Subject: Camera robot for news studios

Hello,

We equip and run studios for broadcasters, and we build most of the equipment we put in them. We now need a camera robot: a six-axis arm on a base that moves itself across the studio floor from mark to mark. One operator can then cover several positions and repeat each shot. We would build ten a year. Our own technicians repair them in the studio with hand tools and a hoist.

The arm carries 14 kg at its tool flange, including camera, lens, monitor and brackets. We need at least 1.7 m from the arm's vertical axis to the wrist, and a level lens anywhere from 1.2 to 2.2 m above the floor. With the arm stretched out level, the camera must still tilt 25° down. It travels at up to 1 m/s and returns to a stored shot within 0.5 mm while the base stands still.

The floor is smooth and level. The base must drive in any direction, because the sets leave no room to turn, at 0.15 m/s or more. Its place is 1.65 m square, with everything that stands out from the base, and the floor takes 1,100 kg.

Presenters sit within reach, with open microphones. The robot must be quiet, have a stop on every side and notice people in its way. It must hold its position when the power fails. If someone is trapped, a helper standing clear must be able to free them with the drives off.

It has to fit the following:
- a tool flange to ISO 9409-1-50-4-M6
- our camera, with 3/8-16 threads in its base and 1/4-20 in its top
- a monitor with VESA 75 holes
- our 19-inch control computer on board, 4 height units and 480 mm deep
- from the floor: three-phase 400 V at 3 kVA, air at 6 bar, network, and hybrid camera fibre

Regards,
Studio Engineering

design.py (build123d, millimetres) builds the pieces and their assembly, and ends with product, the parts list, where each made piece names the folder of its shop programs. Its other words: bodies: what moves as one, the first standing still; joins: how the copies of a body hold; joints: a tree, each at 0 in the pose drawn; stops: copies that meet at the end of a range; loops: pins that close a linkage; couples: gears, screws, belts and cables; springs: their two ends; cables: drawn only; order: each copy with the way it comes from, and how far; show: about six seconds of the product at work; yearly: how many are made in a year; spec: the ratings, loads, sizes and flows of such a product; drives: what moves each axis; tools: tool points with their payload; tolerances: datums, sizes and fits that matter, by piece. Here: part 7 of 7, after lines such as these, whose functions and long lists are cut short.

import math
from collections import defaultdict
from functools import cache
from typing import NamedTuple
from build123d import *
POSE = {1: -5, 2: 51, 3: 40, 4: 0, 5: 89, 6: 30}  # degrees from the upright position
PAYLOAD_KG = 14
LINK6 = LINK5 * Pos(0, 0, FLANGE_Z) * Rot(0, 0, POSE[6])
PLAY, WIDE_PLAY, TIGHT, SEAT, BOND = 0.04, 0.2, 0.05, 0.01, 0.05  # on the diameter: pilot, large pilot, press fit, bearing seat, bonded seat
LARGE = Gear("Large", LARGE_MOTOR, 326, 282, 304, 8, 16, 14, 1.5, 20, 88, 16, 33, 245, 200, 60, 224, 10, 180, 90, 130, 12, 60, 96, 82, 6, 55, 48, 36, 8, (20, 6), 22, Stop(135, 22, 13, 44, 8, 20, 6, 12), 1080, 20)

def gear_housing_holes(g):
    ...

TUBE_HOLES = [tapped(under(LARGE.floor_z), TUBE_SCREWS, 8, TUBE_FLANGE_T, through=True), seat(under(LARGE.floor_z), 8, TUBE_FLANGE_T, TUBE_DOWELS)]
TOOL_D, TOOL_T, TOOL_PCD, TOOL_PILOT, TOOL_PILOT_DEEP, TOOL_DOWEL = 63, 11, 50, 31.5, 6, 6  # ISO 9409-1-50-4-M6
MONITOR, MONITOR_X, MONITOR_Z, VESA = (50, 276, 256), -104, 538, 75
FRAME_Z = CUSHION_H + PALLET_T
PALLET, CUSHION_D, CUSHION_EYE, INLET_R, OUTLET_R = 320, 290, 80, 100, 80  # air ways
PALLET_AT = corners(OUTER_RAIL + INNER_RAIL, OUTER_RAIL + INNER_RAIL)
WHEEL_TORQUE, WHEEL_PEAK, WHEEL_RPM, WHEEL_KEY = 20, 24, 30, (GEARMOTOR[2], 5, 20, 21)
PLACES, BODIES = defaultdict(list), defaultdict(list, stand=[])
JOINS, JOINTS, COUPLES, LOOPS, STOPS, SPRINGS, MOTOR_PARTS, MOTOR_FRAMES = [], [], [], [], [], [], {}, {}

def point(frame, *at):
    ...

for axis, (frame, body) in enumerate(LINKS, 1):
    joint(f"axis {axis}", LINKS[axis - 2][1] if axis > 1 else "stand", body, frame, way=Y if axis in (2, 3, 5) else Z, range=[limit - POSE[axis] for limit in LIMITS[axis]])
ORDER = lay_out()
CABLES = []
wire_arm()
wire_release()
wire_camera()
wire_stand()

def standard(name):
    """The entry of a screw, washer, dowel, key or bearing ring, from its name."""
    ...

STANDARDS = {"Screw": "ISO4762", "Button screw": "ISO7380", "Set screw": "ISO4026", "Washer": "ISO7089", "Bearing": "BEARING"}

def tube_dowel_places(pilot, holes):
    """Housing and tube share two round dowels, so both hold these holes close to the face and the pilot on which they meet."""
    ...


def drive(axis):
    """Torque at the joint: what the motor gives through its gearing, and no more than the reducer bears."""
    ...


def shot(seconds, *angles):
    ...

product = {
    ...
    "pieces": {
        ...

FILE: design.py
        **{name: standard(name) for name in PLACES if name.startswith((*STANDARDS, "Dowel", "Key")) and name != "Bearing carrier"},
    },
    "tolerances": {"Large gear housing": tube_dowel_places(LARGE.tube_seat, gear_housing_holes(LARGE)["tube dowels"]),
                   **{tube: tube_dowel_places(LARGE.tube_seat - WIDE_PLAY / 2, TUBE_HOLES[1]) for tube in ("Large cable tube", "Balancer tube")}},
    "bodies": dict(BODIES),
    "joins": JOINS,
    "joints": JOINTS,
    "stops": STOPS,
    "loops": LOOPS,
    "couples": COUPLES,
    "springs": SPRINGS,
    "drives": [drive(axis) for axis in POSE] + [{"joint": f"road wheel {k}", "by": MOTOR_PARTS[f"road wheel {k}"], "rated": WHEEL_TORQUE, "peak": WHEEL_PEAK, "speed": 6 * WHEEL_RPM, "brake": True} for k in (1, 2, 3)],
    "tools": [{"on": "Tool flange-1", "at": point(LINK6, 0, 0, 0), "payload_kg": PAYLOAD_KG}],
    # Rails: 400 V three-phase, 3 kVA, from the floor bundle to the arm controller's mains plug. The controller makes the 560 V DC bus (amplifiers of 22 A peak
    #   for axes 1 to 3, 8 A for 4 to 6) and passes 230 V 4 A on to the computer and the 24 V 20 A supply; 5 V 0.5 A on each link board;
    #   48 V 1.5 A from the camera's base station in the control room to the fibre adapter, and 12 V 4 A from that to camera, lens and monitor;
    #   air at 6 bar in the blue hose. Deck and column have an earth stud each;
    #   the arm is earthed through its foot and the motor cables.
    # Motors 1 to 6: an amplifier each, the arm cable, the base's connector, then an orange cable of 4 x 1.5 mm2 through the hollow axes.
    # Encoders (5 V, one RS-485 bus) and brakes (24 V, 4.3 A in all): the violet trunk of 12 cores runs from link board to link board, then a violet and a
    #   black lead each. Base: axis 1; shoulder: 2; elbow: 3 and 4; fork: 5 and 6. The brakes have a rail of their own, through two relays in series on
    #   the stop board, and each has its own return, which its amplifier switches and watches. A 24 V clamp at each coil closes it in about 30 ms.
    #   With the drives off, the selector of the release box picks one brake, which stays open while its button is held. The box's blue lead reaches the
    #   base's link board. Each amplifier that is off shorts its motor's windings, so that axis 2 or 3 then sinks at about 3 degrees a second.
    # Wheel motors (24 V, 5 A, limited to 6 A) with encoder and brake: wheel controller, a black cable each through the deck.
    # Four scanners: safety controller, a black cable each. Floor reader: computer, one black cable. Four fans (24 V 2 W): stop board, black leads.
    # Four stop buttons (two chains) and two pressure switches, which are closed only while the cushions are vented: grey cables to the stop board. Both
    #   chains run on through the stop button of the control desk, by a black cable in the floor bundle. The only reset is on that desk, outside the scanners'
    #   fields. The safety controller reads all these on its test pulses, works six force-guided relays on the stop board, reads their break contacts back, and
    #   latches every stop until the reset. K1 and K2 each hold one of the arm's two contactors, and drop 0.1 s after K5 and K6, which feed the brakes.
    #   K3 and K4 switch both poles of the air valve and the wheels' enable. The arm runs only with both pressure switches closed, and the
    #   platform floats only with both contactors open, so that a broken wire stops either.
    # Computer: CAN to the wheel controller, and network over the patch panel to the arm controller and, through the floor bundle, to the control desk.
    # Camera: floor bundle, the patch panel's first port, conduit, fibre adapter.
    "cables": CABLES,
    "order": ORDER,
    "show": [shot(1.5, -35, 18, 70, 0, 117, 0), shot(2.5, 60, 30, 70, -15, 80, -80), shot(1.5, 30, 75, 45, 12, 60, 60), shot(1.5, *POSE.values())],
    # Mass: 250 kg of arm on 700 kg of pedestal. The flow is that of one cushion, from its valve to the floor; the other three are alike.
    "spec": {"grams": 950000, "volts": 400, "watts": 3000, "mates": [["Tool flange-1", f"PCD {TOOL_PCD}"], ["Monitor bracket-1", f"VESA {VESA}"]],
             "flows": [{"of": "air", "bar": 2, "in": [PALLET_AT[0][0], PALLET_AT[0][1] - INLET_R - 25, FRAME_Z + 16], "out": [PALLET_AT[0][0] + OUTLET_R, PALLET_AT[0][1], 3.5], "bore": 3}]},
}
